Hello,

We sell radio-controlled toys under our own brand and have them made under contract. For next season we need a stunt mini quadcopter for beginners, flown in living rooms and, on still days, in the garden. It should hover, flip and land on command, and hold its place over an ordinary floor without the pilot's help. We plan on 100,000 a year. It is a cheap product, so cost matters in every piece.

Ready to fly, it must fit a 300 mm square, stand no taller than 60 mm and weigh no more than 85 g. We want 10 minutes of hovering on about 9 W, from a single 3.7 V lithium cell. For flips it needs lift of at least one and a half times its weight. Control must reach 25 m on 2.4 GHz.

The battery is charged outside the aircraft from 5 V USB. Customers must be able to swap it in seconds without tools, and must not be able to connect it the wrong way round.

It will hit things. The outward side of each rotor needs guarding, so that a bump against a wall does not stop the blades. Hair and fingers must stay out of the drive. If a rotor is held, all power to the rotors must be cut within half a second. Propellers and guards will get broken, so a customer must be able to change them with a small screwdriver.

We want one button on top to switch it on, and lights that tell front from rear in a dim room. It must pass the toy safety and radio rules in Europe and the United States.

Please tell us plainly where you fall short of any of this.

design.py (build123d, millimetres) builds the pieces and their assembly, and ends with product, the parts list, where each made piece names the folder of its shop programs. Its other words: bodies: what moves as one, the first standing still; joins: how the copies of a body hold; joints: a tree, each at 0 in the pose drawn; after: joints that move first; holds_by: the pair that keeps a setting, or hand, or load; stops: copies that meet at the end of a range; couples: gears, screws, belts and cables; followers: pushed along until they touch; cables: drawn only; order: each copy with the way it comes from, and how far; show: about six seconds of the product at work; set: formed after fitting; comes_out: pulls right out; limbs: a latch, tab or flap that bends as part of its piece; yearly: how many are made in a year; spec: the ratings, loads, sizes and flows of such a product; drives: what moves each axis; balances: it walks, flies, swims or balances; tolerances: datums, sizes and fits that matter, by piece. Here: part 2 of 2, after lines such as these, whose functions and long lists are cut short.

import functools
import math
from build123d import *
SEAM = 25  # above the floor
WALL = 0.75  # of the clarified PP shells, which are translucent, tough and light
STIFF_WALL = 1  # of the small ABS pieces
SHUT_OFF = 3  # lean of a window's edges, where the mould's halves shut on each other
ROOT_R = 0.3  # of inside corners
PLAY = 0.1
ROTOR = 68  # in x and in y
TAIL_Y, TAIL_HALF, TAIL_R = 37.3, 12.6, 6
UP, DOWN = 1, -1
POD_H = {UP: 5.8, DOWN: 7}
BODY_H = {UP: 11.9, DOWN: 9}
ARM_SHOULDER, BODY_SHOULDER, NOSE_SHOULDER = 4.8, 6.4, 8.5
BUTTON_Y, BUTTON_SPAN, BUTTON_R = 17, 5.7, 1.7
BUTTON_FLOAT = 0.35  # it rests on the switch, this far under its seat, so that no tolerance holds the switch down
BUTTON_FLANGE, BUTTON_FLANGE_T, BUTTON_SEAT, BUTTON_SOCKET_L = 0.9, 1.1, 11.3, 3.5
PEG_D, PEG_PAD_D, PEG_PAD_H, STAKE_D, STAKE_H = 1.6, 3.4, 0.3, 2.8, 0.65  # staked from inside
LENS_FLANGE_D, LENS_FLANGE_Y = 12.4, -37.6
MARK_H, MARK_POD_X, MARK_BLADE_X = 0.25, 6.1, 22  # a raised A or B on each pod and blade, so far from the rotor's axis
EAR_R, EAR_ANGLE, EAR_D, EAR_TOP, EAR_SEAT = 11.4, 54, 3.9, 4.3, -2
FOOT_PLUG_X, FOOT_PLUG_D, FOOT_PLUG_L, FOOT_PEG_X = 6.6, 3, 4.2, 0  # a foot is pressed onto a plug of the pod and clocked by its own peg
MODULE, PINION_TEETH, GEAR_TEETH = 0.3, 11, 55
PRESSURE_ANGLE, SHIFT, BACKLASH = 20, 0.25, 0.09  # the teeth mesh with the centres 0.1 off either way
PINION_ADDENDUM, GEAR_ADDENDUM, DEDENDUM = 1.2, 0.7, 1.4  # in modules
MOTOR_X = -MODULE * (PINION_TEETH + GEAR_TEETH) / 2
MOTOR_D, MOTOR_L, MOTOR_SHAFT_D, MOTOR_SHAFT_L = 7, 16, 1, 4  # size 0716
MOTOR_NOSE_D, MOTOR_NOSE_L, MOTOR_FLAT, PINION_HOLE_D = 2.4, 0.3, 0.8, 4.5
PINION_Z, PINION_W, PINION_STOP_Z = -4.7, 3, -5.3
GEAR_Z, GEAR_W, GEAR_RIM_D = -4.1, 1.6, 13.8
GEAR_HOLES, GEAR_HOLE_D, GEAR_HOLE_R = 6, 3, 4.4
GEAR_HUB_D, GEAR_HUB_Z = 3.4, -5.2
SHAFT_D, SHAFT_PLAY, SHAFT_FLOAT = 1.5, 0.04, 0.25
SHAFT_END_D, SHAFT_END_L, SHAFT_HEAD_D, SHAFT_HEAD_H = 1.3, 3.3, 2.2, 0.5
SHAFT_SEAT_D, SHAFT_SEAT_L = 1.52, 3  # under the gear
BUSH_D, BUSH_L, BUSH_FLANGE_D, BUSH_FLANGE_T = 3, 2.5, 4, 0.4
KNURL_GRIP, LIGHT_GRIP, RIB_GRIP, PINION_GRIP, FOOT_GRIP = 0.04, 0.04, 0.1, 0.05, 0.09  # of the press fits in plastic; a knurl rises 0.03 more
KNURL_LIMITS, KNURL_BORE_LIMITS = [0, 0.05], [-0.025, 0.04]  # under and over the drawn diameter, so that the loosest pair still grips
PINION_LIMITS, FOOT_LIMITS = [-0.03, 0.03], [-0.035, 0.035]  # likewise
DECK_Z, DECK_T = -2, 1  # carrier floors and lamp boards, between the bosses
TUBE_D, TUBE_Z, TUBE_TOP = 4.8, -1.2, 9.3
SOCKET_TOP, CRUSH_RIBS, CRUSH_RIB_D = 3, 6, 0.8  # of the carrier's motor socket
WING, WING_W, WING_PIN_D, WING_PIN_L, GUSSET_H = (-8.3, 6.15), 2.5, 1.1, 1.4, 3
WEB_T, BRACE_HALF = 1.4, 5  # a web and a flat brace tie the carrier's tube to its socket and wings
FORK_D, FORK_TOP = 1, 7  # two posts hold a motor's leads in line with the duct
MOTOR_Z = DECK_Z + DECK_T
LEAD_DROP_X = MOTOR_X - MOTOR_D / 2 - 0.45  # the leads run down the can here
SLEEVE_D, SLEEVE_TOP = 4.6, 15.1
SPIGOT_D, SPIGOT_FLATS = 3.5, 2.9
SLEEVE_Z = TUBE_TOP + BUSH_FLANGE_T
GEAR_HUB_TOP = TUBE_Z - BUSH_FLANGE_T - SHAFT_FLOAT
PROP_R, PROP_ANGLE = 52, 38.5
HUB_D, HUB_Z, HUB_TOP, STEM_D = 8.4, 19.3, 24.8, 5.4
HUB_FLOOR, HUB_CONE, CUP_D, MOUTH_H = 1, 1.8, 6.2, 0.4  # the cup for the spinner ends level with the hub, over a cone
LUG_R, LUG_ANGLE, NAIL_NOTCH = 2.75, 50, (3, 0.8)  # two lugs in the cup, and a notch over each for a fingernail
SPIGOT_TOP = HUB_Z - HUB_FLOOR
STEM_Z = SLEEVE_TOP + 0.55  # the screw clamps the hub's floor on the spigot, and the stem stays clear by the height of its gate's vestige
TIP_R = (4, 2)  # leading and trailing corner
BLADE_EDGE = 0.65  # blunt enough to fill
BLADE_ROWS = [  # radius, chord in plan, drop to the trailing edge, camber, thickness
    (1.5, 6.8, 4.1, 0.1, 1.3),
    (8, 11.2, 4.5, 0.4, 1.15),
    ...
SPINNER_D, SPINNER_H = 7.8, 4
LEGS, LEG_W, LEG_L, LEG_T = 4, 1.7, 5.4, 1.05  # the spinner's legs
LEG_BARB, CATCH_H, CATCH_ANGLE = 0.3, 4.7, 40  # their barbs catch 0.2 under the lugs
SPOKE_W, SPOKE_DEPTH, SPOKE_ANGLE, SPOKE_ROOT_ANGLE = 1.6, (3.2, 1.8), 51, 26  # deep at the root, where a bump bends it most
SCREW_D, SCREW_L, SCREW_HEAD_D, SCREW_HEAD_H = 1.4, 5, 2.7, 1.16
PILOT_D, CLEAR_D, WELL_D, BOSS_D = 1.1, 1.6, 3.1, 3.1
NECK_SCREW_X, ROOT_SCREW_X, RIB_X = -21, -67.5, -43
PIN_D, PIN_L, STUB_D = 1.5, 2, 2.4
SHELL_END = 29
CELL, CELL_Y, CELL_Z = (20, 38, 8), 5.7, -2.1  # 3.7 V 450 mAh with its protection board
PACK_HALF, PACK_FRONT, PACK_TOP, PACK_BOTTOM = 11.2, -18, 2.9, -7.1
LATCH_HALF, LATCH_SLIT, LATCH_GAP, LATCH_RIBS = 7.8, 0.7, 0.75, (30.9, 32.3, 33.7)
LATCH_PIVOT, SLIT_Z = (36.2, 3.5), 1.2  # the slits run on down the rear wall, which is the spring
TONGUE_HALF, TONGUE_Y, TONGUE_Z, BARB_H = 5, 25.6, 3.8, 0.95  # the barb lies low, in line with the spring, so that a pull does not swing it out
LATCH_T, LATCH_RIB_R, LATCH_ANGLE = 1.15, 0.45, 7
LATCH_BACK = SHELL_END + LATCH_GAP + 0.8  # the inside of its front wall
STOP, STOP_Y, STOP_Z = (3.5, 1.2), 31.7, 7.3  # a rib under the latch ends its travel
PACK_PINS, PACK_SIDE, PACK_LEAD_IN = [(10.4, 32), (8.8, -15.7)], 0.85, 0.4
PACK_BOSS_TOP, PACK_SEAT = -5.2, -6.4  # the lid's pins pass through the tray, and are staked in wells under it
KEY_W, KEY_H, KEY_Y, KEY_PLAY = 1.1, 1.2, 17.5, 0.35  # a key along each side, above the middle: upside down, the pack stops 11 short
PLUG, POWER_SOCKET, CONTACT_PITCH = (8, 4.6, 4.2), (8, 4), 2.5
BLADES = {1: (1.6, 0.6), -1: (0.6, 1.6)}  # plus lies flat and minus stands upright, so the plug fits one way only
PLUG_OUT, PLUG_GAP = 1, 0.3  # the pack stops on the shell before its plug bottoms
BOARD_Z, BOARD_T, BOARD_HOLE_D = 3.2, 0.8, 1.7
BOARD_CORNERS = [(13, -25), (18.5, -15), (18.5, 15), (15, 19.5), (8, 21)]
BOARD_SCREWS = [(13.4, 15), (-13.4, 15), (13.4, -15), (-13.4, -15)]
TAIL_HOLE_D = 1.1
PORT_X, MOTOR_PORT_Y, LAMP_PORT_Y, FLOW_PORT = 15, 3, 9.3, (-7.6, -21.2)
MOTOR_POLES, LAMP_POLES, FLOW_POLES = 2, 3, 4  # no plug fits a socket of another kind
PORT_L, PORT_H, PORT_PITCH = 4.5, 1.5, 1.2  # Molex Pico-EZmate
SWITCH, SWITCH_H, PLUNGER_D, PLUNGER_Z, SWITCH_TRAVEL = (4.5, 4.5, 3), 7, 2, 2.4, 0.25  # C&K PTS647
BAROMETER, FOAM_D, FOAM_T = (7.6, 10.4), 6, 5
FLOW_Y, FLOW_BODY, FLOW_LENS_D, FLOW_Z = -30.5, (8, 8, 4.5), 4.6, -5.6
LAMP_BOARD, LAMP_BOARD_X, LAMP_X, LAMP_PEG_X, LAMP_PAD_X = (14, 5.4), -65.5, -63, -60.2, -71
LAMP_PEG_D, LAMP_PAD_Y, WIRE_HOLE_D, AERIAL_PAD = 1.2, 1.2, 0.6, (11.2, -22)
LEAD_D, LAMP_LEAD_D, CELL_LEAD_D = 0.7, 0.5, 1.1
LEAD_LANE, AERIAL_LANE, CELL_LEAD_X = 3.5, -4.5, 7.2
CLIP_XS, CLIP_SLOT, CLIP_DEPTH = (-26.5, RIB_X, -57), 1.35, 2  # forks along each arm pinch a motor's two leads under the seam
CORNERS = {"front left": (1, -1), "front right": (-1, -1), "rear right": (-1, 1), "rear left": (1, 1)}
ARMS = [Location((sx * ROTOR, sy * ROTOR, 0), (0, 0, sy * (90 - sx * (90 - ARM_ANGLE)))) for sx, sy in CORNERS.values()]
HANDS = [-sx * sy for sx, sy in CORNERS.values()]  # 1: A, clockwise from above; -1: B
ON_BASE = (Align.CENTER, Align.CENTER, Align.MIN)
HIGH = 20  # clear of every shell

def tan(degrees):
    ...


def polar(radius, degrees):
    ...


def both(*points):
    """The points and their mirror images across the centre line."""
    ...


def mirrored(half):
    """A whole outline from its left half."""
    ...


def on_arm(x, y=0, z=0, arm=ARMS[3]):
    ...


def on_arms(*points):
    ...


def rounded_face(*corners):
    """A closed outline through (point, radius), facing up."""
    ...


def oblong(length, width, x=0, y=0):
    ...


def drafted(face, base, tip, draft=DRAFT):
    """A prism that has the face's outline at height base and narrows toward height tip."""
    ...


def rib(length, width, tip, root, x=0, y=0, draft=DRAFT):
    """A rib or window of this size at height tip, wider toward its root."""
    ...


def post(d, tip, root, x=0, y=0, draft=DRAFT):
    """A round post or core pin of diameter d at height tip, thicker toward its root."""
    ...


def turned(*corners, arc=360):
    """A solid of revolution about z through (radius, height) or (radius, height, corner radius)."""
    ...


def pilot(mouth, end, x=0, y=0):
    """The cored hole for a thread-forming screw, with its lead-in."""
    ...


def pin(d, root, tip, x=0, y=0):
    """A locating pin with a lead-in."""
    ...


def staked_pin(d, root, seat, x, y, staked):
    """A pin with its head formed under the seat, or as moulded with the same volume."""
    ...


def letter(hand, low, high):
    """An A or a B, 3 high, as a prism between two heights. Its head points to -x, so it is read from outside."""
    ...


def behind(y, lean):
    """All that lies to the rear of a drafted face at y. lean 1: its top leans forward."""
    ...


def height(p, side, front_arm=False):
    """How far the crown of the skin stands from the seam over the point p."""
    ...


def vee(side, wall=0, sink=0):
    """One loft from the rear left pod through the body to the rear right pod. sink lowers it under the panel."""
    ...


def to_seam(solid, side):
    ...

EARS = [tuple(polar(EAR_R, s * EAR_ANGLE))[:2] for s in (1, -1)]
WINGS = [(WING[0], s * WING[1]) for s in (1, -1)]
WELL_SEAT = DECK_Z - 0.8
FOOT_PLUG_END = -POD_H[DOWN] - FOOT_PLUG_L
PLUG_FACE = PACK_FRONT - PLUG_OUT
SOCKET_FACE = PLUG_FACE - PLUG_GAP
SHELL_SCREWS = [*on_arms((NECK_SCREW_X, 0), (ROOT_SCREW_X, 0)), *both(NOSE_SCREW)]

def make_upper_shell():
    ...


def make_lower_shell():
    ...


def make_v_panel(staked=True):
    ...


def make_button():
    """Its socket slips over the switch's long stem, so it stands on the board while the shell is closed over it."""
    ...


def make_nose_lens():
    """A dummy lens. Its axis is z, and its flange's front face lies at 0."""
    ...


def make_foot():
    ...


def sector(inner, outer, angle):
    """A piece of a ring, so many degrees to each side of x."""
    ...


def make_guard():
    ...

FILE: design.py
def spoke(line):
    sections = []
    for k in range(25):
        way = line % (k / 24)
        flare = 1 + 1.4 * max(0, (k - 21) / 3) ** 2
        plane = Plane(line @ (k / 24), x_dir=Vector(0, 0, 1).cross(way), z_dir=way)
        wide, high = SPOKE_W / 2 * flare, (SPOKE_DEPTH[0] + (SPOKE_DEPTH[1] - SPOKE_DEPTH[0]) * k / 24) / 2
        points = [plane.from_local_coords((wide * math.sin(a * math.pi / 4), high * math.cos(a * math.pi / 4))) for a in range(8)]
        sections.append(Wire([Edge.make_spline(points, periodic=True, parameters=list(range(9)))]))
    return Solid.make_loft(sections)


# ---------------------------------------------------------------- propellers
def blade_rows():
    """The blade's rows at even steps."""
    curves = [Edge.make_spline([(row[0], row[k]) for row in BLADE_ROWS], parameters=[row[0] for row in BLADE_ROWS]) for k in range(1, 5)]
    first, last, steps = BLADE_ROWS[0][0], BLADE_ROWS[-1][0], 14
    radii = [first + (last - first) * k / steps for k in range(steps + 1)]
    return [(r, *[c.geom_adaptor().Value(r).Y() for c in curves]) for r in radii]


def camber_line(row, hand, lift=0, edge=0):
    """Leading edge, middle and trailing edge of a blade's section."""
    r, chord, drop, camber, _ = row
    lead = HUB_TOP - BLADE_EDGE
    return Vector(r, -hand * chord / 2, lead + edge), Vector(r, 0, lead - drop / 2 + camber + lift), Vector(r, hand * chord / 2, lead - drop + edge)


def blade(hand):
    with BuildPart() as part:
        sections = []
        for row in blade_rows():
            top, under = (camber_line(row, hand, s * row[4] / 2, s * BLADE_EDGE / 2) for s in (1, -1))
            sections.append(Face(Wire([Edge.make_three_point_arc(*top), Edge.make_line(top[2], under[2]), Edge.make_three_point_arc(*under[::-1]), Edge.make_line(under[0], top[0])])))
        loft(sections)
        # Round tip, trimmed from just outside the edges
        tip = BLADE_ROWS[-1][1] / 2
        plan = rounded_face(((0, -hand * (tip + 20)), 0), ((PROP_R, -hand * (tip - 0.6)), TIP_R[0]), ((PROP_R, hand * (tip - 0.2)), TIP_R[1]), ((0, hand * (tip + 20)), 0))
        extrude(plan, 2 * HIGH, mode=Mode.INTERSECT)
    # Its letter follows the upper face
    plain = part.part.solid()
    raised = (Pos(0, 0, MARK_H) * plain).intersect(Pos(MARK_BLADE_X, 0) * letter(hand, 0, 2 * HIGH)).solid()
    return plain.fuse(raised).solid()


def spigot_face(grow=0):
    with BuildSketch() as face:
        Circle(SPIGOT_D / 2 + grow)
        Rectangle(2 * SPIGOT_D, SPIGOT_FLATS + 2 * grow, mode=Mode.INTERSECT)
    return face.sketch.face()


def hub_cup():
    """The cup for the spinner, between its two lugs."""
    with BuildPart() as room:
        add(post(CUP_D, HUB_Z, HUB_TOP))
        with PolarLocations(0, 2, 90):
            add(drafted(sector(LUG_R, HUB_D / 2, LUG_ANGLE), HUB_Z, HUB_TOP + 1), mode=Mode.SUBTRACT)
        add(turned((0, HUB_TOP - 2 * MOUTH_H), (LUG_R - PLAY, HUB_TOP - 2 * MOUTH_H), (LUG_R + MOUTH_H + PLAY, HUB_TOP), (LUG_R + MOUTH_H + PLAY, HUB_TOP + 1), (0, HUB_TOP + 1)))
    return room.part.solid()


def hub_windows():
    """Two windows, open from below, whose sloping roofs are the undersides of the lugs."""
    catch, inner, outer = HUB_TOP - CATCH_H, LUG_R - 0.15, CUP_D / 2 + PLAY
    roof = [(r, catch + (LUG_R - r) * tan(CATCH_ANGLE)) for r in (outer, inner)]
    window = turned((STEM_D / 2, HUB_Z - HUB_CONE), (outer + 0.04, HUB_Z - HUB_CONE), *roof, (inner, HUB_Z), arc=2 * LUG_ANGLE + 4)
    return [window.rotate(Axis.Z, a - LUG_ANGLE - 2) for a in (90, 270)]


def nail_notches():
    """One cut across the cup's rim, over both lugs."""
    width, depth = NAIL_NOTCH
    return rib(width, HUB_D + 1, HUB_TOP - depth + 0.05, HUB_TOP + 1)


def propeller(hand):
    one = blade(hand)
    with BuildPart() as part:
        add(turned((0, STEM_Z), (STEM_D / 2 - 0.1, STEM_Z), (STEM_D / 2 - 0.05, HUB_Z - HUB_CONE), (HUB_D / 2 - 0.15, HUB_Z, 0.5), (HUB_D / 2, HUB_TOP), (0, HUB_TOP)))
        with PolarLocations(0, 2):
            add(one)
        # Cup and nail notches for the spinner, keyed socket for the sleeve and screw hole
        add(hub_cup(), mode=Mode.SUBTRACT)
        add(hub_windows(), mode=Mode.SUBTRACT)
        add(nail_notches(), mode=Mode.SUBTRACT)
        add(drafted(spigot_face(PLAY / 2), SLEEVE_TOP, SPIGOT_TOP), mode=Mode.SUBTRACT)
        add(post(CLEAR_D, SPIGOT_TOP, HUB_TOP), mode=Mode.SUBTRACT)
    return part.part


def make_propeller_a():
    return propeller(1)


def make_propeller_b():
    return propeller(-1)


def make_spinner():
    """A hollow dome on four legs, whose barbs find the cup's wide lugs at any angle. A leg is strained 1.25% as it snaps. The rim lies at z = 0."""
    r, neck, bead = SPINNER_D / 2, LUG_R - PLAY, LUG_R - PLAY + LEG_BARB
    core, waist, vault = neck - LEG_T, SPINNER_H - r, SPINNER_H - STIFF_WALL - 0.1
    ramp = [(radius, -CATCH_H + (LUG_R - radius) * tan(CATCH_ANGLE)) for radius in (neck, bead)]
    with BuildPart() as part:
        with BuildSketch(Plane.XZ):
            with BuildLine():
                Polyline((r, waist), (r, 0), (neck + ROOT_R, 0))
                RadiusArc((neck + ROOT_R, 0), (neck, -ROOT_R), -ROOT_R)
                Polyline((neck, -ROOT_R), *ramp, (bead, ramp[1][1] - 0.1), (neck, -LEG_L), (core + 0.05, -LEG_L), (core - 0.02, vault - core))
                RadiusArc((core - 0.02, vault - core), (0, vault - 0.02), 0.02 - core)
                Line((0, vault - 0.02), (0, SPINNER_H))
                RadiusArc((0, SPINNER_H), (r, waist), r)
            make_face()
        revolve(axis=Axis.Z)
        with PolarLocations(0, LEGS):
            with Locations((LEG_W / 2, LEG_W / 2)):
                Box(r, r, LEG_L, align=(Align.MIN, Align.MIN, Align.MAX), mode=Mode.SUBTRACT)
    return part.part


def make_hub_sleeve():
    """Its flats turn the propeller. The screw carries only the lift, and is locked by the thread that it forms in the acetal.
    It is pressed on until the floor of its bore meets the shaft's end, which sets the rotor's end float."""
    bore, deep = (SHAFT_END_D - KNURL_GRIP) / 2, SLEEVE_Z + SHAFT_END_L
    with BuildPart() as part:
        add(turned((bore + 0.05, SLEEVE_Z), (SLEEVE_D / 2 - 0.1, SLEEVE_Z, 0.3), (SLEEVE_D / 2, SLEEVE_TOP), (0, SLEEVE_TOP), (0, deep), (bore, deep), (bore, SLEEVE_Z + 0.3)))
        add(drafted(spigot_face(), SLEEVE_TOP, SPIGOT_TOP))
        chamfer(part.edges().group_by(Axis.Z)[-1], 0.25)
        add(pilot(SPIGOT_TOP, HUB_Z - SCREW_L - 0.5), mode=Mode.SUBTRACT)
    return part.part


# ---------------------------------------------------------------- gear drive
def gear_face(teeth, shift, addendum):
    """Involute teeth, the first on +x. Addendum and shift are in modules."""
    pitch, angle = MODULE * teeth / 2, math.radians(PRESSURE_ANGLE)
    base, tip, root = pitch * math.cos(angle), pitch + addendum * MODULE, pitch - (DEDENDUM - shift) * MODULE
    involute = lambda a: math.tan(a) - a
    thick = MODULE * (math.pi / 2 + 2 * shift * math.tan(angle)) - BACKLASH / 2
    half = lambda r: math.degrees(thick / 2 / pitch + involute(angle) - involute(math.acos(min(base / r, 1))))
    start, edges = max(base, root), []
    radii = start, (start + tip) / 2, tip
    for k in range(teeth):
        at, following = 360 * k / teeth, 360 * (k + 1) / teeth
        edges += [Edge.make_three_point_arc(*[polar(r, at + s * half(r)) for r in radii]) for s in (-1, 1)]
        edges += [Edge.make_line(polar(tip, at - half(tip)), polar(tip, at + half(tip)))]
        edges += [Edge.make_line(polar(root, at + half(start)), polar(root, following - half(start)))]
        if root < start:
            edges += [Edge.make_line(polar(root, at + s * half(start)), polar(start, at + s * half(start))) for s in (-1, 1)]
    face = Face(Wire(edges))
    return face if face.normal_at().Z > 0 else -face


def make_main_gear():
    """Its bore slips over the shaft's journal, and grips only the knurled seat."""
    bore, hub, web = (SHAFT_SEAT_D - KNURL_GRIP) / 2, GEAR_HUB_D / 2, GEAR_Z + WALL
    with BuildPart() as part:
        extrude(Pos(0, 0, GEAR_Z) * gear_face(GEAR_TEETH, -SHIFT, GEAR_ADDENDUM), GEAR_W)
        add(turned((0, GEAR_HUB_Z), (hub, GEAR_HUB_Z), (hub, GEAR_HUB_TOP - 0.3), (hub - 0.3, GEAR_HUB_TOP), (0, GEAR_HUB_TOP)))
        add(turned((hub, web, ROOT_R), (GEAR_RIM_D / 2, web, ROOT_R), (GEAR_RIM_D / 2 + 0.05, GEAR_Z + GEAR_W), (hub, GEAR_Z + GEAR_W)), mode=Mode.SUBTRACT)
        with PolarLocations(GEAR_HOLE_R, GEAR_HOLES):
            Hole(GEAR_HOLE_D / 2, HIGH)
        add(turned((0, GEAR_HUB_Z), (bore + 0.15, GEAR_HUB_Z), (bore, GEAR_HUB_Z + 0.3), (bore, GEAR_HUB_TOP), (0, GEAR_HUB_TOP)), mode=Mode.SUBTRACT)
    return part.part


def make_pinion():
    """Pressed on; the flat of its bore carries the torque. A stub on the pod's floor stops it while its teeth still cover the gear's."""
    bore = (MOTOR_SHAFT_D - PINION_GRIP) / 2
    with BuildPart() as part:
        extrude(gear_face(PINION_TEETH, SHIFT, PINION_ADDENDUM), PINION_W)
        with BuildSketch():
            Circle(bore)
            with Locations((MOTOR_FLAT - PINION_GRIP - bore, 0)):
                Rectangle(1, 1, align=(Align.MIN, Align.CENTER), mode=Mode.SUBTRACT)
        extrude(amount=PINION_W, mode=Mode.SUBTRACT)
        add(turned((0, PINION_W - 0.3), (bore - 0.25, PINION_W - 0.3), (bore + 0.1, PINION_W), (0, PINION_W)), mode=Mode.SUBTRACT)
    return part.part


def make_rotor_shaft():
    """Hardened, with its journal ground. Its length from head to tip is ground too, and sets the end float."""
    # The knurls under the gear and the sleeve are drawn plain, at the size that they are rolled from
    r, seat, end, top = (SHAFT_D - SHAFT_PLAY) / 2, SHAFT_SEAT_D / 2, SHAFT_END_D / 2, SLEEVE_Z + SHAFT_END_L
    with BuildPart() as part:
        add(turned(
            (0, GEAR_HUB_Z - SHAFT_HEAD_H), (SHAFT_HEAD_D / 2, GEAR_HUB_Z - SHAFT_HEAD_H, 0.2), (SHAFT_HEAD_D / 2, GEAR_HUB_Z), (seat, GEAR_HUB_Z),
            (seat, GEAR_HUB_Z + SHAFT_SEAT_L - 0.1), (r, GEAR_HUB_Z + SHAFT_SEAT_L),
            (r, TUBE_TOP - 0.15), (end, TUBE_TOP), (end, top - 0.25), (end - 0.1, top), (0, top),
        ))
    return part.part


def make_carrier():
    """Holds the motor and both bushes at the gears' centre distance. The shells clamp its tail and its two wings."""
    socket, grip = (MOTOR_D + PLAY) / 2, (MOTOR_D - RIB_GRIP) / 2
    ring, seat, ceiling = 2 * socket + 2 * STIFF_WALL, (BUSH_D - LIGHT_GRIP) / 2, POD_H[UP] - WALL
    with BuildPart() as part:
        with BuildSketch(Plane.XY.offset(DECK_Z)):
            with Locations(((MOTOR_X + NECK_SCREW_X) / 2, 0)):
                SlotCenterToCenter(MOTOR_X - NECK_SCREW_X, BOSS_D + 0.7)
        extrude(amount=DECK_T)
        with BuildSketch(Plane.XY.offset(DECK_Z)):
            with Locations((WING[0], 0)):
                SlotCenterToCenter(2 * WING[1], WING_W, rotation=90)
        extrude(amount=-DECK_Z)
        with BuildSketch(Plane.XZ):
            Polygon((NECK_SCREW_X + BOSS_D / 2 + 0.3, MOTOR_Z), (MOTOR_X - socket, MOTOR_Z), (MOTOR_X - socket, MOTOR_Z + GUSSET_H + 0.5), align=None)
        extrude(amount=STIFF_WALL / 2, both=True)
        add([post(ring, SOCKET_TOP, DECK_Z, MOTOR_X), post(TUBE_D, TUBE_TOP, TUBE_Z), *[pin(WING_PIN_D, DECK_Z, DECK_Z - WING_PIN_L, *p) for p in WINGS]])
        add(rib(-MOTOR_X - socket - 0.6, WEB_T, ceiling - PLAY, TUBE_Z, (MOTOR_X + socket + 0.6) / 2))
        # The brace holds the tube's foot, and the upper shell its middle, so a blow on the hub does not twist the web
        with BuildSketch(Plane.XY.offset(TUBE_Z)):
            Polygon((WING[0], -BRACE_HALF), (0, PLAY - TUBE_D / 2), (0, TUBE_D / 2 - PLAY), (WING[0], BRACE_HALF), align=None)
        extrude(amount=-TUBE_Z, taper=2)
        add([post(FORK_D, FORK_TOP, DECK_Z, LEAD_DROP_X, s * (CLIP_SLOT + FORK_D + PLAY) / 2) for s in (1, -1)])
        # Motor socket, with crush ribs and a lead-in
        with Locations((MOTOR_X, 0, SOCKET_TOP)):
            Hole(PINION_HOLE_D / 2, SOCKET_TOP - DECK_Z)
        add(post(2 * socket, MOTOR_Z, SOCKET_TOP, MOTOR_X), mode=Mode.SUBTRACT)
        with Locations((MOTOR_X, 0, MOTOR_Z)):
            with PolarLocations(grip + CRUSH_RIB_D / 2, CRUSH_RIBS, 30):
                Cylinder(CRUSH_RIB_D / 2, SOCKET_TOP - MOTOR_Z, align=ON_BASE)
        with Locations((MOTOR_X, 0)):
            add(turned((0, SOCKET_TOP - 0.5), (grip - 0.05, SOCKET_TOP - 0.5), (socket + 0.15, SOCKET_TOP), (0, SOCKET_TOP)), mode=Mode.SUBTRACT)
        # Bush seats
        middle = (TUBE_Z + TUBE_TOP) / 2
        add(turned(
            (0, TUBE_Z), (seat + 0.15, TUBE_Z), (seat, TUBE_Z + 0.3), (seat, TUBE_Z + BUSH_L), (seat - 0.1, middle),
            (seat, TUBE_TOP - BUSH_L), (seat, TUBE_TOP - 0.3), (seat + 0.15, TUBE_TOP), (0, TUBE_TOP),
        ), mode=Mode.SUBTRACT)
        with Locations((NECK_SCREW_X, 0, MOTOR_Z)):
            Hole(CLEAR_D / 2, DECK_T)
    return part.part


def make_bush():
    """Its flange stands on z = 0."""
    with BuildPart() as part:
        add(turned((SHAFT_D / 2, BUSH_FLANGE_T), (BUSH_FLANGE_D / 2, BUSH_FLANGE_T), (BUSH_FLANGE_D / 2, 0), (BUSH_D / 2, 0), (BUSH_D / 2, BUSH_FLANGE_T - BUSH_L + 0.2), (BUSH_D / 2 - 0.2, BUSH_FLANGE_T - BUSH_L), (SHAFT_D / 2, BUSH_FLANGE_T - BUSH_L)))
    return part.part


def make_motor_can():
    """Its front face lies at z = 0, and the shaft points down."""
    with BuildPart() as part:
        Cylinder(MOTOR_D / 2, MOTOR_L, align=ON_BASE)
        chamfer(part.edges().filter_by(GeomType.CIRCLE), 0.3)
        add(post(MOTOR_NOSE_D, -MOTOR_NOSE_L, 0, draft=0))
        add(post(MOTOR_SHAFT_D + SHAFT_PLAY, -MOTOR_NOSE_L, MOTOR_L - 1, draft=0), mode=Mode.SUBTRACT)
    return part.part


def make_motor_rotor():
    with BuildPart() as part:
        add(pin(MOTOR_SHAFT_D, MOTOR_L - 1.05, -MOTOR_SHAFT_L))
        with Locations((MOTOR_FLAT - MOTOR_SHAFT_D / 2, 0, PINION_Z + PINION_W - MOTOR_Z)):
            Box(1, 1, MOTOR_SHAFT_L, align=(Align.MIN, Align.CENTER, Align.MAX), mode=Mode.SUBTRACT)
    return part.part


# ---------------------------------------------------------------- battery pack
def pack_box(side, wall=0):
    deep = (PACK_TOP if side == UP else -PACK_BOTTOM) - wall
    front, back = PACK_FRONT + wall, SHELL_END + WALL / 2 + 2 * wall
    box = drafted(oblong(2 * (PACK_HALF - (PACK_SIDE if wall else 0)), back - front, 0, (front + back) / 2), 0, side * deep)
    nose = [e for e in box.faces().sort_by(Axis.Y)[0].edges() if abs(e.center().Z) > PLAY]
    return box if wall else box.chamfer(PACK_LEAD_IN, None, nose)


def pack_tail(side, wall=0):
    return to_seam(vee(side, wall).intersect(behind(SHELL_END + (STIFF_WALL if wall else 0), -side)).solid(), side)


@functools.cache
def lid_outside(staked=True):
    top, catch, face = TONGUE_Z + WALL, SHELL_END - WALL - 0.45, SHELL_END + LATCH_GAP
    with BuildPart() as part:
        add([pack_tail(UP), pack_box(UP)])
        # Room for the latch to swing forward
        add(rib(2 * LATCH_HALF, 2, TONGUE_Z - 0.3, 12, 0, face - 1), mode=Mode.SUBTRACT)
        # Tongue and barb, over a window that lets the core form them
        add(drafted(oblong(2 * TONGUE_HALF, face + 0.4 - TONGUE_Y, 0, (face + 0.4 + TONGUE_Y) / 2), 1, top))
        with BuildSketch(Plane.YZ):
            Polygon((TONGUE_Y + 0.2, top), (catch, top), (catch, top + BARB_H), (catch - 0.4, top + BARB_H), align=None)
        extrude(amount=TONGUE_HALF - 1, both=True)
        for y in LATCH_RIBS:
            z = height(Vector(0, y), UP) - 0.25 * max(0, y - TAIL_Y + ARM_SHOULDER) ** 2
            with Locations((0, y, z - 0.1)):
                Cylinder(LATCH_RIB_R, 2 * TONGUE_HALF, rotation=(0, 90, 0))
        add([post(PIN_D + WALL, PACK_BOSS_TOP, 0, *p) for p in both(*PACK_PINS)])
        add([staked_pin(PIN_D, PACK_BOSS_TOP, PACK_SEAT, *p, staked) for p in both(*PACK_PINS)])
    return part.part


def latch_slits():
    """A slit on each side of the latch, across the tail's top and down its rear wall."""
    return [rib(LATCH_SLIT, TAIL_Y - SHELL_END + 2, SLIT_Z, 12, s * LATCH_HALF, (TAIL_Y + SHELL_END) / 2) for s in (1, -1)]


def latch_window():
    """The opening in the lid's roof under the latch's tongue and front wall."""
    front, back = TONGUE_Y - 2 * PLAY, LATCH_BACK + 0.4
    return rib(2 * (LATCH_HALF + LATCH_SLIT + PLAY), back - front, TONGUE_Z, 0, 0, (front + back) / 2, SHUT_OFF)

@functools.cache
def lid_hollow():
    with BuildPart() as room:
        add([pack_tail(UP, LATCH_T), pack_box(UP, WALL)])
        add([post(PIN_D + WALL, PACK_BOSS_TOP, 12, *p) for p in both(*PACK_PINS)], mode=Mode.SUBTRACT)
        # The latch's front wall, which runs on past the slits
        add(rib(2 * (LATCH_HALF + LATCH_SLIT), 2, TONGUE_Z - 0.5, 12, 0, LATCH_BACK - 1, SHUT_OFF), mode=Mode.SUBTRACT)
        add(latch_window())
    return room.part


def make_pack_lid(staked=True):
    with BuildPart() as part:
        add(lid_outside(staked))
        add(lid_hollow(), mode=Mode.SUBTRACT)
        add(latch_slits(), mode=Mode.SUBTRACT)
    return part.part


def bulkhead(half):
    """The wall behind the cell. It rises under the lid's roof, and shuts the cell off from the latch's window."""
    return rib(2 * half, WALL, PACK_TOP - WALL - PLAY, PACK_BOTTOM + WALL / 2, 0, CELL_Y + CELL[1] / 2 + 2 * PLAY + WALL / 2)


@functools.cache
def tray_outside():
    keyed = SHELL_END + WALL / 2 - KEY_Y
    with BuildPart() as part:
        add([pack_tail(DOWN), pack_box(DOWN), rib(*STOP, STOP_Z, 0, 0, STOP_Y), bulkhead(PACK_HALF - PACK_SIDE - 2 * PLAY)])
        add(drafted(oblong(2 * (PACK_HALF + KEY_W), keyed, 0, KEY_Y + keyed / 2), 0, -KEY_H))
        add([post(STAKE_D + 2 * PLAY, PACK_SEAT, -12, *p) for p in both(*PACK_PINS)], mode=Mode.SUBTRACT)
    return part.part


def plug_notch():
    """The notch in the tray's front wall, whose sides enter the plug's grooves."""
    return rib(PLUG[0] - 1.6 + PLAY, 2 * WALL, -PLUG[2], 0, 0, PACK_FRONT + WALL / 2, SHUT_OFF)


@functools.cache
def tray_hollow():
    with BuildPart() as room:
        add([pack_tail(DOWN, WALL), pack_box(DOWN, WALL)])
        stops = [bulkhead(PACK_HALF)]
        stops += [rib(PLUG[0], WALL, 0, -9, 0, CELL_Y - CELL[1] / 2 - 2 * PLAY - WALL / 2)]  # a wall between the cell and the plug
        stops += [rib(*STOP, STOP_Z, -12, 0, STOP_Y)]
        add(stops + [post(STAKE_D + 2 * (PLAY + WALL), PACK_BOSS_TOP, -12, *p) for p in both(*PACK_PINS)], mode=Mode.SUBTRACT)
        add([post(PIN_D + PLAY, PACK_SEAT - 0.5, PACK_BOSS_TOP + 0.5, *p) for p in both(*PACK_PINS)])
        add(plug_notch())
    return room.part


def make_pack_tray():
    with BuildPart() as part:
        add(tray_outside())
        add(tray_hollow(), mode=Mode.SUBTRACT)
    return part.part


def make_cell():
    with BuildPart() as part:
        Box(*CELL)
        fillet(part.edges().filter_by(Axis.Y), 1.5)
    return part.part


def make_pack_plug():
    """Its mating face lies at y = 0; the tray's wall enters the groove in each side."""
    width, length, high = PLUG
    with BuildPart() as part:
        Box(width, length, high, align=(Align.CENTER, Align.MIN, Align.MAX))
        with Locations(*[(s * width / 2, PLUG_OUT + WALL / 2, 0) for s in (1, -1)]):
            Box(1.6, WALL + 2 * PLAY, 3 * high, mode=Mode.SUBTRACT)
        for s, (across, up) in BLADES.items():
            with Locations((s * CONTACT_PITCH / 2, 0, -high / 2)):
                Box(across + 2 * PLAY, 7, up + 2 * PLAY, mode=Mode.SUBTRACT)
    return part.part


def make_power_socket():
    """Two blades for the pack's plug, and two tails soldered through the main board."""
    width, depth = POWER_SOCKET
    with BuildPart() as part:
        with Locations((0, 0, -PLUG[2])):
            Box(width, depth, BOARD_Z + PLUG[2], align=(Align.CENTER, Align.MAX, Align.MIN))
        for s, (across, up) in BLADES.items():
            with Locations((s * CONTACT_PITCH / 2, 0, -PLUG[2] / 2)):
                Box(across, 6, up)
            add(pin(TAIL_HOLE_D - 0.2, 0, BOARD_Z + BOARD_T + 0.8, s * CONTACT_PITCH / 2, -depth / 2))
    return part.part


# ---------------------------------------------------------------- electrics
POWER_TAILS = both((CONTACT_PITCH / 2, SOCKET_FACE - POWER_SOCKET[1] / 2))
MOTOR_PORTS = [(sx * PORT_X, sy * MOTOR_PORT_Y, -90 * sx) for sx, sy in CORNERS.values()]  # x, y, turn; the leads leave along +y
LAMP_PORTS = [(sx * PORT_X, sy * LAMP_PORT_Y, -90 * sx) for sx, sy in CORNERS.values()]
BOARD_OUTLINE = mirrored(BOARD_CORNERS)


def make_main_board():
    with BuildPart() as part:
        with BuildSketch():
            Polygon(*BOARD_OUTLINE, align=None)
            with Locations(*BOARD_SCREWS):
                Circle(BOARD_HOLE_D / 2, mode=Mode.SUBTRACT)
            with Locations(*POWER_TAILS):
                Circle(TAIL_HOLE_D / 2, mode=Mode.SUBTRACT)
        extrude(amount=BOARD_T)
    return part.part


def make_lamp_board():
    """In an arm's frame."""
    with BuildPart() as part:
        with BuildSketch():
            with Locations((LAMP_BOARD_X, 0)):
                Rectangle(*LAMP_BOARD)
            with Locations((ROOT_SCREW_X, 0)):
                Circle(BOARD_HOLE_D / 2, mode=Mode.SUBTRACT)
            with Locations((LAMP_PEG_X, 0)):
                Circle((LAMP_PEG_D + PLAY) / 2, mode=Mode.SUBTRACT)
            with Locations((LAMP_PAD_X, LAMP_PAD_Y), (LAMP_PAD_X, -LAMP_PAD_Y)):
                Circle(WIRE_HOLE_D / 2, mode=Mode.SUBTRACT)
        extrude(amount=DECK_T)
    return part.part


def port_plug(poles, grip=LIGHT_GRIP):
    """A keyed plug that is pressed down into its socket."""
    width = poles * PORT_PITCH + 0.4 + grip
    with BuildPart() as part:
        with Locations((0, 0.4, 0.3)):
            Box(width, PORT_L - 0.8, PORT_H - 0.3, align=ON_BASE)
            with Locations((width / 2, 0.6)):
                Box(0.6, 1, PORT_H - 0.3, align=ON_BASE)
    return part.part


def port_socket(poles):
    with BuildPart() as part:
        Box(poles * PORT_PITCH + 1.8, PORT_L, PORT_H - 0.1, align=ON_BASE)
        add(port_plug(poles, 0), mode=Mode.SUBTRACT)
    return part.part


def make_switch_body():
    with BuildPart() as part:
        Box(*SWITCH, align=ON_BASE)
        with Locations((0, 0, SWITCH[2])):
            Hole(PLUNGER_D / 2 + 0.03, SWITCH[2] - PLUNGER_Z + SWITCH_TRAVEL)
    return part.part


def make_switch_plunger():
    with BuildPart() as part:
        with Locations((0, 0, PLUNGER_Z)):
            Cylinder(PLUNGER_D / 2, SWITCH_H - PLUNGER_Z, align=ON_BASE)
    return part.part


def make_flow_camera():
    with BuildPart() as part:
        Box(*FLOW_BODY, align=ON_BASE)
        add(pin(FLOW_LENS_D, 0, -BODY_H[DOWN] - FLOW_Z + 0.3))
    return part.part


def make_sensor_foam():
    """Dry open-cell foam, held by the upper shell. It keeps light and rotor wash off the pressure sensor, and lets air through to its vent."""
    with BuildPart() as part:
        Cylinder(FOAM_D / 2, FOAM_T, align=ON_BASE)
    return part.part


def make_screw():
    r = SCREW_HEAD_D / 2
    with BuildPart() as part:
        add(turned((0, -SCREW_L), (0.15, -SCREW_L), (SCREW_D / 2, 1.12 - SCREW_L), (SCREW_D / 2, 0), (r, 0), (r, 0.67), (0.95, SCREW_HEAD_H), (0, SCREW_HEAD_H)))
        with Locations((0, 0, SCREW_HEAD_H)):
            Box(1.5, 0.35, 1.2, mode=Mode.SUBTRACT)
            Box(0.35, 1.5, 1.2, mode=Mode.SUBTRACT)
    return part.part


if __name__ == "__main__":
    seam = Pos(0, 0, SEAM)
    arms = [seam * arm for arm in ARMS]
    motors = [arm * Pos(MOTOR_X, 0, MOTOR_Z) for arm in arms]
    hubs = [Location((sx * ROTOR, sy * ROTOR, SEAM), (0, 0, hand * PROP_ANGLE)) for (sx, sy), hand in zip(CORNERS.values(), HANDS)]
    board_top = Pos(0, 0, SEAM + BOARD_Z + BOARD_T)
    motor_ports, lamp_ports = ([board_top * Location((x, y, 0), (0, 0, turn)) for x, y, turn in ports] for ports in (MOTOR_PORTS, LAMP_PORTS))
    flow_port = board_top * Location((*FLOW_PORT, 0), (0, 0, 180))
    over = Rot(180, 0, 0)

    foot, guard, carrier, bush, screw = make_foot(), make_guard(), make_carrier(), make_bush(), make_screw()
    can, rotor, pinion, gear, shaft = make_motor_can(), make_motor_rotor(), make_pinion(), make_main_gear(), make_rotor_shaft()
    sleeve, propeller_a, propeller_b, spinner = make_hub_sleeve(), make_propeller_a(), make_propeller_b(), make_spinner()
    plug, socket = port_plug(MOTOR_POLES), port_socket(MOTOR_POLES)
    lamp_board, lamp_plug, lamp_socket = make_lamp_board(), port_plug(LAMP_POLES), port_socket(LAMP_POLES)

    assembly = Compound(children=[
        seam * make_lower_shell(),  # Lower shell-1
        seam * make_upper_shell(),  # Upper shell-1
        seam * make_v_panel(),  # V panel-1
        seam * make_button(),  # Button-1
        Location((0, LENS_FLANGE_Y, SEAM), (90, 0, 0)) * make_nose_lens(),  # Nose lens-1
        *[arm * foot for arm in arms],  # Foot
        *[arm * guard for arm in arms],  # Guard
        *[arm * carrier for arm in arms],  # Carrier
        *[arm * Pos(0, 0, TUBE_Z) * over * bush for arm in arms],  # Lower bush
        *[arm * Pos(0, 0, TUBE_TOP) * bush for arm in arms],  # Upper bush
        *[place * can for place in motors[::2]],  # Motor A can
        *[place * rotor for place in motors[::2]],  # Motor A rotor
        *[place * can for place in motors[1::2]],  # Motor B can
        *[place * rotor for place in motors[1::2]],  # Motor B rotor
        *[arm * Pos(MOTOR_X, 0, PINION_Z) * pinion for arm in arms],  # Pinion
        *[arm * gear for arm in arms],  # Main gear
        *[arm * shaft for arm in arms],  # Rotor shaft
        *[hub * sleeve for hub in hubs],  # Hub sleeve
        *[hub * propeller_a for hub in hubs[::2]],  # Propeller A
        *[hub * propeller_b for hub in hubs[1::2]],  # Propeller B
        *[hub * Pos(0, 0, HUB_TOP) * spinner for hub in hubs],  # Spinner
        seam * Pos(0, 0, BOARD_Z) * make_main_board(),  # Main board-1
        board_top * Pos(0, BUTTON_Y) * make_switch_body(),  # Switch body-1
        board_top * Pos(0, BUTTON_Y) * make_switch_plunger(),  # Switch plunger-1
        board_top * Pos(BAROMETER) * make_sensor_foam(),  # Sensor foam-1
        *[port * socket for port in motor_ports],  # Lead socket
        *[port * plug for port in motor_ports],  # Lead plug
        *[port * lamp_socket for port in lamp_ports],  # Lamp socket
        *[port * lamp_plug for port in lamp_ports],  # Lamp plug
        flow_port * port_socket(FLOW_POLES),  # Camera socket-1
        flow_port * port_plug(FLOW_POLES),  # Camera plug-1
        seam * Pos(0, FLOW_Y, FLOW_Z) * make_flow_camera(),  # Flow camera-1
        *[arm * Pos(0, 0, DECK_Z) * lamp_board for arm in arms[:2]],  # Front lamp board
        *[arm * Pos(0, 0, DECK_Z) * lamp_board for arm in arms[2:]],  # Rear lamp board
        seam * Pos(0, SOCKET_FACE) * make_power_socket(),  # Power socket-1
        seam * make_pack_tray(),  # Pack tray-1
        seam * make_pack_lid(),  # Pack lid-1
        seam * Pos(0, CELL_Y, CELL_Z) * make_cell(),  # Cell-1
        seam * Pos(0, PLUG_FACE) * make_pack_plug(),  # Pack plug-1
        *[seam * Pos(x, y, WELL_SEAT) * over * screw for x, y in SHELL_SCREWS],  # Shell screw
        *[seam * Pos(x, y, EAR_SEAT) * over * screw for x, y in on_arms(*EARS)],  # Guard screw
        *[board_top * Pos(x, y) * screw for x, y in BOARD_SCREWS],  # Board screw
        *[hub * Pos(0, 0, HUB_Z) * screw for hub in hubs],  # Propeller screw
    ])


# ---------------------------------------------------------------- the product
def copies(name, count):
    return [f"{name}-{k}" for k in range(1, count + 1)]


def handed(name, k):
    """The copy on arm k of a piece that comes as A and B."""
    return f"{name.format('AB'[k % 2])}-{k // 2 + 1}"


def spot(x, y, z):
    return [round(x, 2), round(y, 2), round(z + SEAM, 2)]


def arm_spot(k, x, y, z):
    return spot(*on_arm(x, y, z, ARMS[k]))


def arm_way(k, x, y, z):
    return [round(v, 3) for v in (on_arm(x, y, z, ARMS[k]) - ARMS[k].position).normalized()]


def lead(d, colour, *points, body="frame"):
    return {"d": d, "finish": f"{colour} plastic", "through": [[body, at, way] for at, way in points]}


def into_port(port, across):
    """The last two points of a lead that enters a plug on the main board's side."""
    x, y, _ = port
    side, z = math.copysign(1, x), BOARD_Z + BOARD_T + 0.9
    return [(spot(x + side * out, y + across, z), [-side, 0, 0]) for out in (PORT_L / 2 + 1.5, PORT_L / 2)]


def motor_leads(k):
    """From the motor's cap down the can, through the carrier's fork and the arm's three clips, to the plug."""
    sx = list(CORNERS.values())[k][0]
    top, bend, clipped = MOTOR_Z + MOTOR_L, 2.4, LEAD_D / 2 + 0.2 - CLIP_DEPTH
    leads = []
    for s, colour in zip((1, -1), (("red", "blue"), ("white", "black"))[k % 2]):
        y = s * LEAD_D / 2
        lane = y + HANDS[k] * LEAD_LANE
        leads.append(lead(
            LEAD_D, colour,
            (arm_spot(k, MOTOR_X + 1.6, y, top), arm_way(k, -1, 0, 1)),
            (arm_spot(k, LEAD_DROP_X + bend, y, top + 1.2), arm_way(k, -1, 0, 0)),
            (arm_spot(k, LEAD_DROP_X, y, top + 1.2 - bend), [0, 0, -1]),
            (arm_spot(k, LEAD_DROP_X, y, 6), [0, 0, -1]),
            (arm_spot(k, LEAD_DROP_X - 1.3, y, 3.5), arm_way(k, -1, HANDS[k] * 0.1, -0.9)),
            (arm_spot(k, NECK_SCREW_X, lane, 0.4), arm_way(k, -1, HANDS[k] * 0.1, -0.4)),
            *[(arm_spot(k, x, lane, clipped), arm_way(k, -1, 0, 0)) for x in CLIP_XS],
            (arm_spot(k, ROOT_SCREW_X, lane * 1.15, 1.5), arm_way(k, -1, 0, 0.25)),
            *into_port(MOTOR_PORTS[k], -s * sx * PORT_PITCH / 2),
        ))
    return leads


def lamp_leads(k):
    sx = list(CORNERS.values())[k][0]
    return [lead(
        LAMP_LEAD_D, colour,
        (arm_spot(k, LAMP_PAD_X, s * LAMP_PAD_Y, DECK_Z + DECK_T), arm_way(k, -0.2, 0, 1)),
        *into_port(LAMP_PORTS[k], -s * sx * PORT_PITCH),
    ) for s, colour in ((1, "yellow"), (-1, "black"))]


def cell_leads():
    front = CELL_Y - CELL[1] / 2
    return [lead(
        CELL_LEAD_D, colour,
        (spot(s * CELL_LEAD_X, front, CELL_Z), [0, -1, 0]),
        (spot(s * PLUG[0] / 2, PLUG_FACE + 2.6, CELL_Z), [-s, 0, 0]),
        body="pack",
    ) for s, colour in ((1, "red"), (-1, "black"))]


def camera_lead():
    """Four cores side by side."""
    return lead(
        0.6, "grey",
        (spot(-2.9, FLOW_Y + 1, FLOW_Z + FLOW_BODY[2]), [0, 0, 1]),
        (spot(FLOW_PORT[0], FLOW_PORT[1] - PORT_L / 2, BOARD_Z + BOARD_T + 0.9), [0, 1, 0]),
    )


def aerial():
    """A quarter wave at 2.4 GHz, laid out along the front left arm."""
    return lead(
        0.5, "white",
        (spot(*AERIAL_PAD, BOARD_Z + BOARD_T), [1, 0.3, 0.8]),
        (spot(19, -14, BOARD_Z + 2), [1, 0.6, -0.1]),
        (arm_spot(0, ROOT_SCREW_X, AERIAL_LANE, 1.5), arm_way(0, 1, 0, -0.1)),
        (arm_spot(0, ROOT_SCREW_X + 9, AERIAL_LANE, 1), arm_way(0, 1, 0, 0)),
    )


def drive_steps(k):
    n = k + 1
    return [
        {"group": f"spindle {n}", "steps": [{"put": [f"Rotor shaft-{n}"]}, {"put": [f"Main gear-{n}"], "from": [0, 0, 1], "travel": 22}]},
        {"group": f"motor {n}", "steps": [{"put": [handed("Motor {} can", k), handed("Motor {} rotor", k)]}, {"put": [f"Pinion-{n}"], "from": [0, 0, -1], "travel": 6}]},
        {"group": f"drive {n}", "steps": [
            {"put": [f"Carrier-{n}"]},
            {"put": [f"Lower bush-{n}"], "from": [0, 0, -1], "travel": 6},
            {"put": [f"Upper bush-{n}"], "from": [0, 0, 1], "travel": 6},
            {"put": [f"@spindle {n}"], "from": [0, 0, -1], "travel": 20},
            {"put": [f"Hub sleeve-{n}"], "from": [0, 0, 1], "travel": 8},
            {"put": [f"@motor {n}"], "from": [0, 0, 1], "travel": 28},
        ]},
    ]


def from_above(*names, travel=30):
    return {"put": list(names), "from": [0, 0, 1], "travel": travel}


def from_below(*names, travel=30):
    return {"put": list(names), "from": [0, 0, -1], "travel": travel}


def held(limits, *seats):
    """Round seats (diameter, x, y, z on the axis) of one piece, which its drawing holds to these limits."""
    return {"features": [{"at": [round(v, 2) for v in at], "d": round(d, 2), "size": limits} for d, *at in seats]}


def made(folder, material, finish):
    return {"folder": folder, "material": material, "finish": finish}


def bought(name, finish, grams, material="PA6"):
    return {"bought": name, "finish": finish, "material": material, "grams": grams}


BLUE, ORANGE = "#0a5cf5 translucent plastic", "#ff6f14 plastic"
MOTOR = "coreless brushed DC motor 0716, 3.7 V 1.5 A, 55000 rpm, 1 mm D-cut shaft, {}"
BUSH = bought("oiled sintered bronze flanged bush 1.5 x 3 x 2.5", "bronze", 0.1, "sintered bronze")
TACT = "tactile switch C&K PTS647SK70SMTR2, 4.5 x 4.5 x 7, 12 V 50 mA, 2.5 N"
SCREW = {"bought": f"TAPPING {SCREW_D}x{SCREW_L}"}
ROTORS = [f"{corner} rotor" for corner in CORNERS]
MOTORS = [f"{corner} motor" for corner in CORNERS]
PROPELLERS = [handed("Propeller {}", k) for k in range(4)]
LAMPS = copies("Front lamp board", 2) + copies("Rear lamp board", 2)
SOCKETS, PLUGS = ([*copies(f"Lead {half}", 4), *copies(f"Lamp {half}", 4), f"Camera {half}-1"] for half in ("socket", "plug"))

product = {
    "name": "Stunt mini quadcopter",
    "yearly": 100000,
    "pieces": {
        "Lower shell": made("lower_shell", "PP", BLUE),
        "Upper shell": made("upper_shell", "PP", BLUE),
        "V panel": {**made("v_panel", "PP", "white plastic"), "set": True},
        "Button": made("button", "ABS", ORANGE),
        "Nose lens": made("nose_lens", "ABS", "#1546d8 plastic"),
        "Foot": made("foot", "PP", "#1a3fd0 plastic"),
        "Guard": made("guard", "PP", "#303032 plastic"),
        "Carrier": made("carrier", "ABS", "#0c3fb8 plastic"),
        "Pinion": made("pinion", "PA6", "white plastic"),
        "Main gear": made("main_gear", "acetal (POM)", "#55585e plastic"),
        "Rotor shaft": made("rotor_shaft", "stainless steel 420", "stainless steel"),
        "Hub sleeve": made("hub_sleeve", "acetal (POM)", "#d9560c plastic"),
        "Propeller A": made("propeller_a", "PP", ORANGE),
        "Propeller B": made("propeller_b", "PP", ORANGE),
        "Spinner": made("spinner", "ABS", "chrome"),
        "Pack tray": made("pack_tray", "PP", BLUE),
        "Pack lid": {**made("pack_lid", "PP", BLUE), "set": True},
        "Main board": made("main_board", "FR4", "green"),
        "Front lamp board": made("front_lamp_board", "FR4", "green"),
        "Rear lamp board": made("rear_lamp_board", "FR4", "green"),
        "Sensor foam": made("sensor_foam", "foam", "black foam"),
        "Lower bush": BUSH,
        "Upper bush": BUSH,
        "Motor A can": bought(MOTOR.format("red and blue leads"), "nickel", 2.6, "steel"),
        "Motor A rotor": bought(MOTOR.format("red and blue leads"), "steel", 0.12, "steel"),
        "Motor B can": bought(MOTOR.format("black and white leads"), "nickel", 2.6, "steel"),
        "Motor B rotor": bought(MOTOR.format("black and white leads"), "steel", 0.12, "steel"),
        "Switch body": bought(TACT, "steel", 0.1),
        "Switch plunger": bought(TACT, "black plastic", 0.02),
        "Lead socket": bought("Molex Pico-EZmate socket 78171-0002, 2 poles, 2.5 A", "black plastic", 0.03),
        "Lead plug": bought("Molex Pico-EZmate plug 78172-0002, 2 poles, 2.5 A", "white plastic", 0.02),
        "Lamp socket": bought("Molex Pico-EZmate socket 78171-0003, 3 poles", "black plastic", 0.04),
        "Lamp plug": bought("Molex Pico-EZmate plug 78172-0003, 3 poles", "white plastic", 0.03),
        "Camera socket": bought("Molex Pico-EZmate socket 78171-0004, 4 poles", "black plastic", 0.05),
        "Camera plug": bought("Molex Pico-EZmate plug 78172-0004, 4 poles", "white plastic", 0.04),
        "Flow camera": bought("optical flow camera module 3 V 12 mA, 42 degree lens, UART", "black plastic", 0.5),
        "Power socket": bought("polarised two-blade battery socket 2.5 mm pitch, 7 A", "black plastic", 0.3),
        "Pack plug": bought("polarised two-blade battery plug 2.5 mm pitch, 7 A", "black plastic", 0.25),
        "Cell": bought("lithium-polymer pouch cell 802035, 3.7 V 450 mAh 20C, with protection board and thermistor", "aluminium", 10.5, "aluminium"),
        "Shell screw": SCREW,
        "Guard screw": SCREW,
        "Board screw": SCREW,
        "Propeller screw": SCREW,
    },
    "bodies": {
        "frame": ["Lower shell-1"],
        **{ROTORS[k]: [PROPELLERS[k], *[f"{name}-{k + 1}" for name in ("Rotor shaft", "Main gear", "Hub sleeve", "Propeller screw", "Spinner")]] for k in range(4)},
        **{MOTORS[k]: [handed("Motor {} rotor", k), f"Pinion-{k + 1}"] for k in range(4)},
        "button": ["Button-1"],
        "switch": ["Switch plunger-1"],
        "pack": ["Pack tray-1", "Pack lid-1", "Cell-1", "Pack plug-1"],
    },
    "joins": [
        ["V panel-1", "Upper shell-1", "stake"],
        ["Pack lid-1", "Pack tray-1", "stake"],
        ["Sensor foam-1", "Upper shell-1", "press"],
        *[[name, "Lower shell-1", "press"] for name in copies("Foot", 4)],
        *[[name, "Main board-1", "solder"] for name in ("Switch body-1", "Power socket-1", *SOCKETS)],
        *[[a, b, "press"] for a, b in zip(PLUGS, SOCKETS)],
        *[[a, b, "press"] for k in range(4) for n in [k + 1] for a, b in (
            (f"Lower bush-{n}", f"Carrier-{n}"), (f"Upper bush-{n}", f"Carrier-{n}"), (handed("Motor {} can", k), f"Carrier-{n}"),
            (f"Pinion-{n}", handed("Motor {} rotor", k)), (f"Main gear-{n}", f"Rotor shaft-{n}"), (f"Hub sleeve-{n}", f"Rotor shaft-{n}"),
        )],
        *[[f"Spinner-{k + 1}", PROPELLERS[k], "snap"] for k in range(4)],
    ],
    # These press fits carry the drive, and alone keep the propellers and the feet on.
    "tolerances": {
        "Rotor shaft": held(KNURL_LIMITS, (SHAFT_SEAT_D, 0, 0, GEAR_Z), (SHAFT_END_D, 0, 0, SLEEVE_Z + SHAFT_END_L / 2)),
        "Main gear": held(KNURL_BORE_LIMITS, (SHAFT_SEAT_D - KNURL_GRIP, 0, 0, GEAR_Z)),
        "Hub sleeve": held(KNURL_BORE_LIMITS, (SHAFT_END_D - KNURL_GRIP, 0, 0, SLEEVE_Z + SHAFT_END_L / 2)),
        "Pinion": held(PINION_LIMITS, (MOTOR_SHAFT_D - PINION_GRIP, 0, 0, PINION_W / 2)),
        "Foot": held(FOOT_LIMITS, (FOOT_PLUG_D - FOOT_GRIP, FOOT_PLUG_X, 0, FOOT_PLUG_END + FOOT_PLUG_L / 2)),
        "Lower shell": held(FOOT_LIMITS, *[(FOOT_PLUG_D, *p, FOOT_PLUG_END + FOOT_PLUG_L / 2) for p in on_arms((FOOT_PLUG_X, 0))]),
    },
    "joints": [
        *[{"name": ROTORS[k], "type": "hinge", "on": "frame", "moves": ROTORS[k], "at": arm_spot(k, 0, 0, TUBE_TOP), "axis": [0, 0, -HANDS[k]]} for k in range(4)],
        *[{"name": MOTORS[k], "type": "hinge", "on": "frame", "moves": MOTORS[k], "at": arm_spot(k, MOTOR_X, 0, 0), "axis": [0, 0, -HANDS[k]]} for k in range(4)],
        {"name": "button", "type": "slide", "on": "frame", "moves": "button", "at": spot(0, BUTTON_Y, BUTTON_SEAT), "axis": [0, 0, -1], "range": [-BUTTON_FLOAT, SWITCH_TRAVEL], "holds_by": "hand"},
        {"name": "switch", "type": "slide", "on": "frame", "moves": "switch", "at": spot(0, BUTTON_Y, BOARD_Z + BOARD_T), "axis": [0, 0, -1], "range": [0, SWITCH_TRAVEL]},
        {"name": "pack", "type": "slide", "on": "frame", "moves": "pack", "at": spot(0, CELL_Y, CELL_Z), "axis": [0, 1, 0], "range": [0, SHELL_END - SOCKET_FACE + 2], "comes_out": True, "after": {"latch": LATCH_ANGLE}, "holds_by": ["Pack lid-1", "Upper shell-1"]},
    ],
    "followers": [{"joint": "switch", "between": ["Switch plunger-1", "Button-1"], "toward": -1}],
    # The latch bends all along the rear wall; it is turned about the middle of that bend
    "limbs": [{"name": "latch", "of": "Pack lid-1", "box": [[-LATCH_HALF, TONGUE_Y - 0.2, LATCH_PIVOT[1]], [LATCH_HALF, TAIL_Y, 11]], "at": spot(0, *LATCH_PIVOT), "axis": [1, 0, 0], "range": [0, LATCH_ANGLE]}],
    "stops": [
        {"joint": "button", "at": -BUTTON_FLOAT, "between": ["Button-1", "Upper shell-1"]},
        {"joint": "switch", "at": SWITCH_TRAVEL, "between": ["Switch plunger-1", "Switch body-1"]},
        {"joint": "pack", "at": 0, "between": ["Pack tray-1", "Lower shell-1"]},
        {"joint": "latch", "at": LATCH_ANGLE, "between": ["latch", "Pack tray-1"]},
    ],
    "couples": [{"follows": MOTORS[k], "drive": ROTORS[k], "ratio": -GEAR_TEETH / PINION_TEETH, "between": [f"Pinion-{k + 1}", f"Main gear-{k + 1}"]} for k in range(4)],
    # A rotor takes 2 mN m at 6000 rpm in hover at 65 g, and 2.3 mN m at 75 g. On a full cell it reaches 4.1 mN m at 8500 rpm, and the four lift 1.7 times 75 g.
    "drives": [{"joint": ROTORS[k], "by": [handed("Motor {} can", k), handed("Motor {} rotor", k)], "rated": 0.0025, "peak": 0.0041, "speed": 8500 * 6} for k in range(4)],
    "balances": True,
    # Battery rail: the cell, 3.7 V, about 3 A in hover at 75 g and 6.9 A with all four motors at their limit, through its protection board, two 24 AWG leads, the pack's plug and the power socket.
    # The pack is charged outside the aircraft, through the same polarised plug, by a USB lead whose charger gives 0.4 A and stops at 4.2 V.
    # 3 V rail: regulator U5, 60 mA, for the processor, radio, inertial sensor, pressure sensor and flow camera.
    # Motors: 1.5 A each at full speed, from the battery rail by Q1 to Q4 with freewheel diodes, two-pole plugs J1 to J4 and two 28 AWG leads each. No brakes or encoders.
    # Pin 1 is plus on all four: the red lead of an A motor, the white one of a B motor, which is built to run the other way.
    # A blocked motor (0.56 ohm) would draw 6 A, so the processor reads each one's current on shunts R21 to R24 in every pulse.
    # It shortens the pulses to hold that motor to 1.7 A, and cuts all four when one has stayed at this limit for 0.3 s.
    # At low throttle the limit falls to half the blocked current: 0.6 A at a fifth, the lowest throttle at which a motor is run.
    # Arm lamps: 10 mA each from the battery rail by Q5 and Q6, three-pole plugs J5 to J8 and two 30 AWG leads each.
    # Flow camera: 3 V and UART by plug J9 and a four-core ribbon. Aerial: a wire on pad J11.
    # The top button carries only a signal, which starts and stops the 3 V rail; with that rail off the gates are pulled low, and motors and lamps are cut.
    "cables": [*[c for k in range(4) for c in motor_leads(k) + lamp_leads(k)], *cell_leads(), camera_lead(), aerial()],
    "order": [
        *[step for k in range(4) for step in drive_steps(k)],
        {"group": "board", "steps": [
            {"put": ["Main board-1"]},
            from_above("Switch body-1", "Switch plunger-1", travel=10),
            from_above(*SOCKETS, travel=5),
            from_below("Power socket-1", travel=5),
        ]},
        {"group": "top", "steps": [{"put": ["Upper shell-1"]}, from_above("V panel-1"), from_below("Sensor foam-1")]},
        {"group": "pack", "steps": [{"put": ["Pack tray-1"]}, from_above("Cell-1", "Pack plug-1"), from_above("Pack lid-1")]},
        {"put": ["Lower shell-1"]},
        from_below(*copies("Foot", 4)),
        from_above("Flow camera-1", "Nose lens-1", *LAMPS),
        from_above("@board"),
        from_above(*copies("Board screw", 4)),
        *[from_above(f"@drive {n}") for n in range(1, 5)],
        from_above(*PLUGS, "Button-1"),
        from_above("@top", travel=40),
        from_below(*copies("Shell screw", len(SHELL_SCREWS))),
        *[{"put": [f"Guard-{k + 1}"], "from": arm_way(k, 1, 0, 0), "travel": 20} for k in range(4)],
        from_below(*copies("Guard screw", 8)),
        from_above(*PROPELLERS),
        from_above(*copies("Propeller screw", 4)),
        from_above(*copies("Spinner", 4)),
        {"put": ["@pack"], "from": [0, 1, 0], "travel": 55},
    ],
    "show": [
        {"move": {"button": SWITCH_TRAVEL}, "seconds": 0.3},
        {"move": {"button": 0}, "light": True, "seconds": 0.3},
        {"move": {name: 360 for name in ROTORS}, "seconds": 1.4},
        {"move": {name: 1800 for name in ROTORS}, "seconds": 2, "steady": True},
        {"move": {name: 3240 + 360 * hand for name, hand in zip(ROTORS, HANDS)}, "seconds": 2, "steady": True},
    ],
    "spec": {"grams": 75, "volts": 3.7, "watts": 11, "run_hours": 0.15},
}
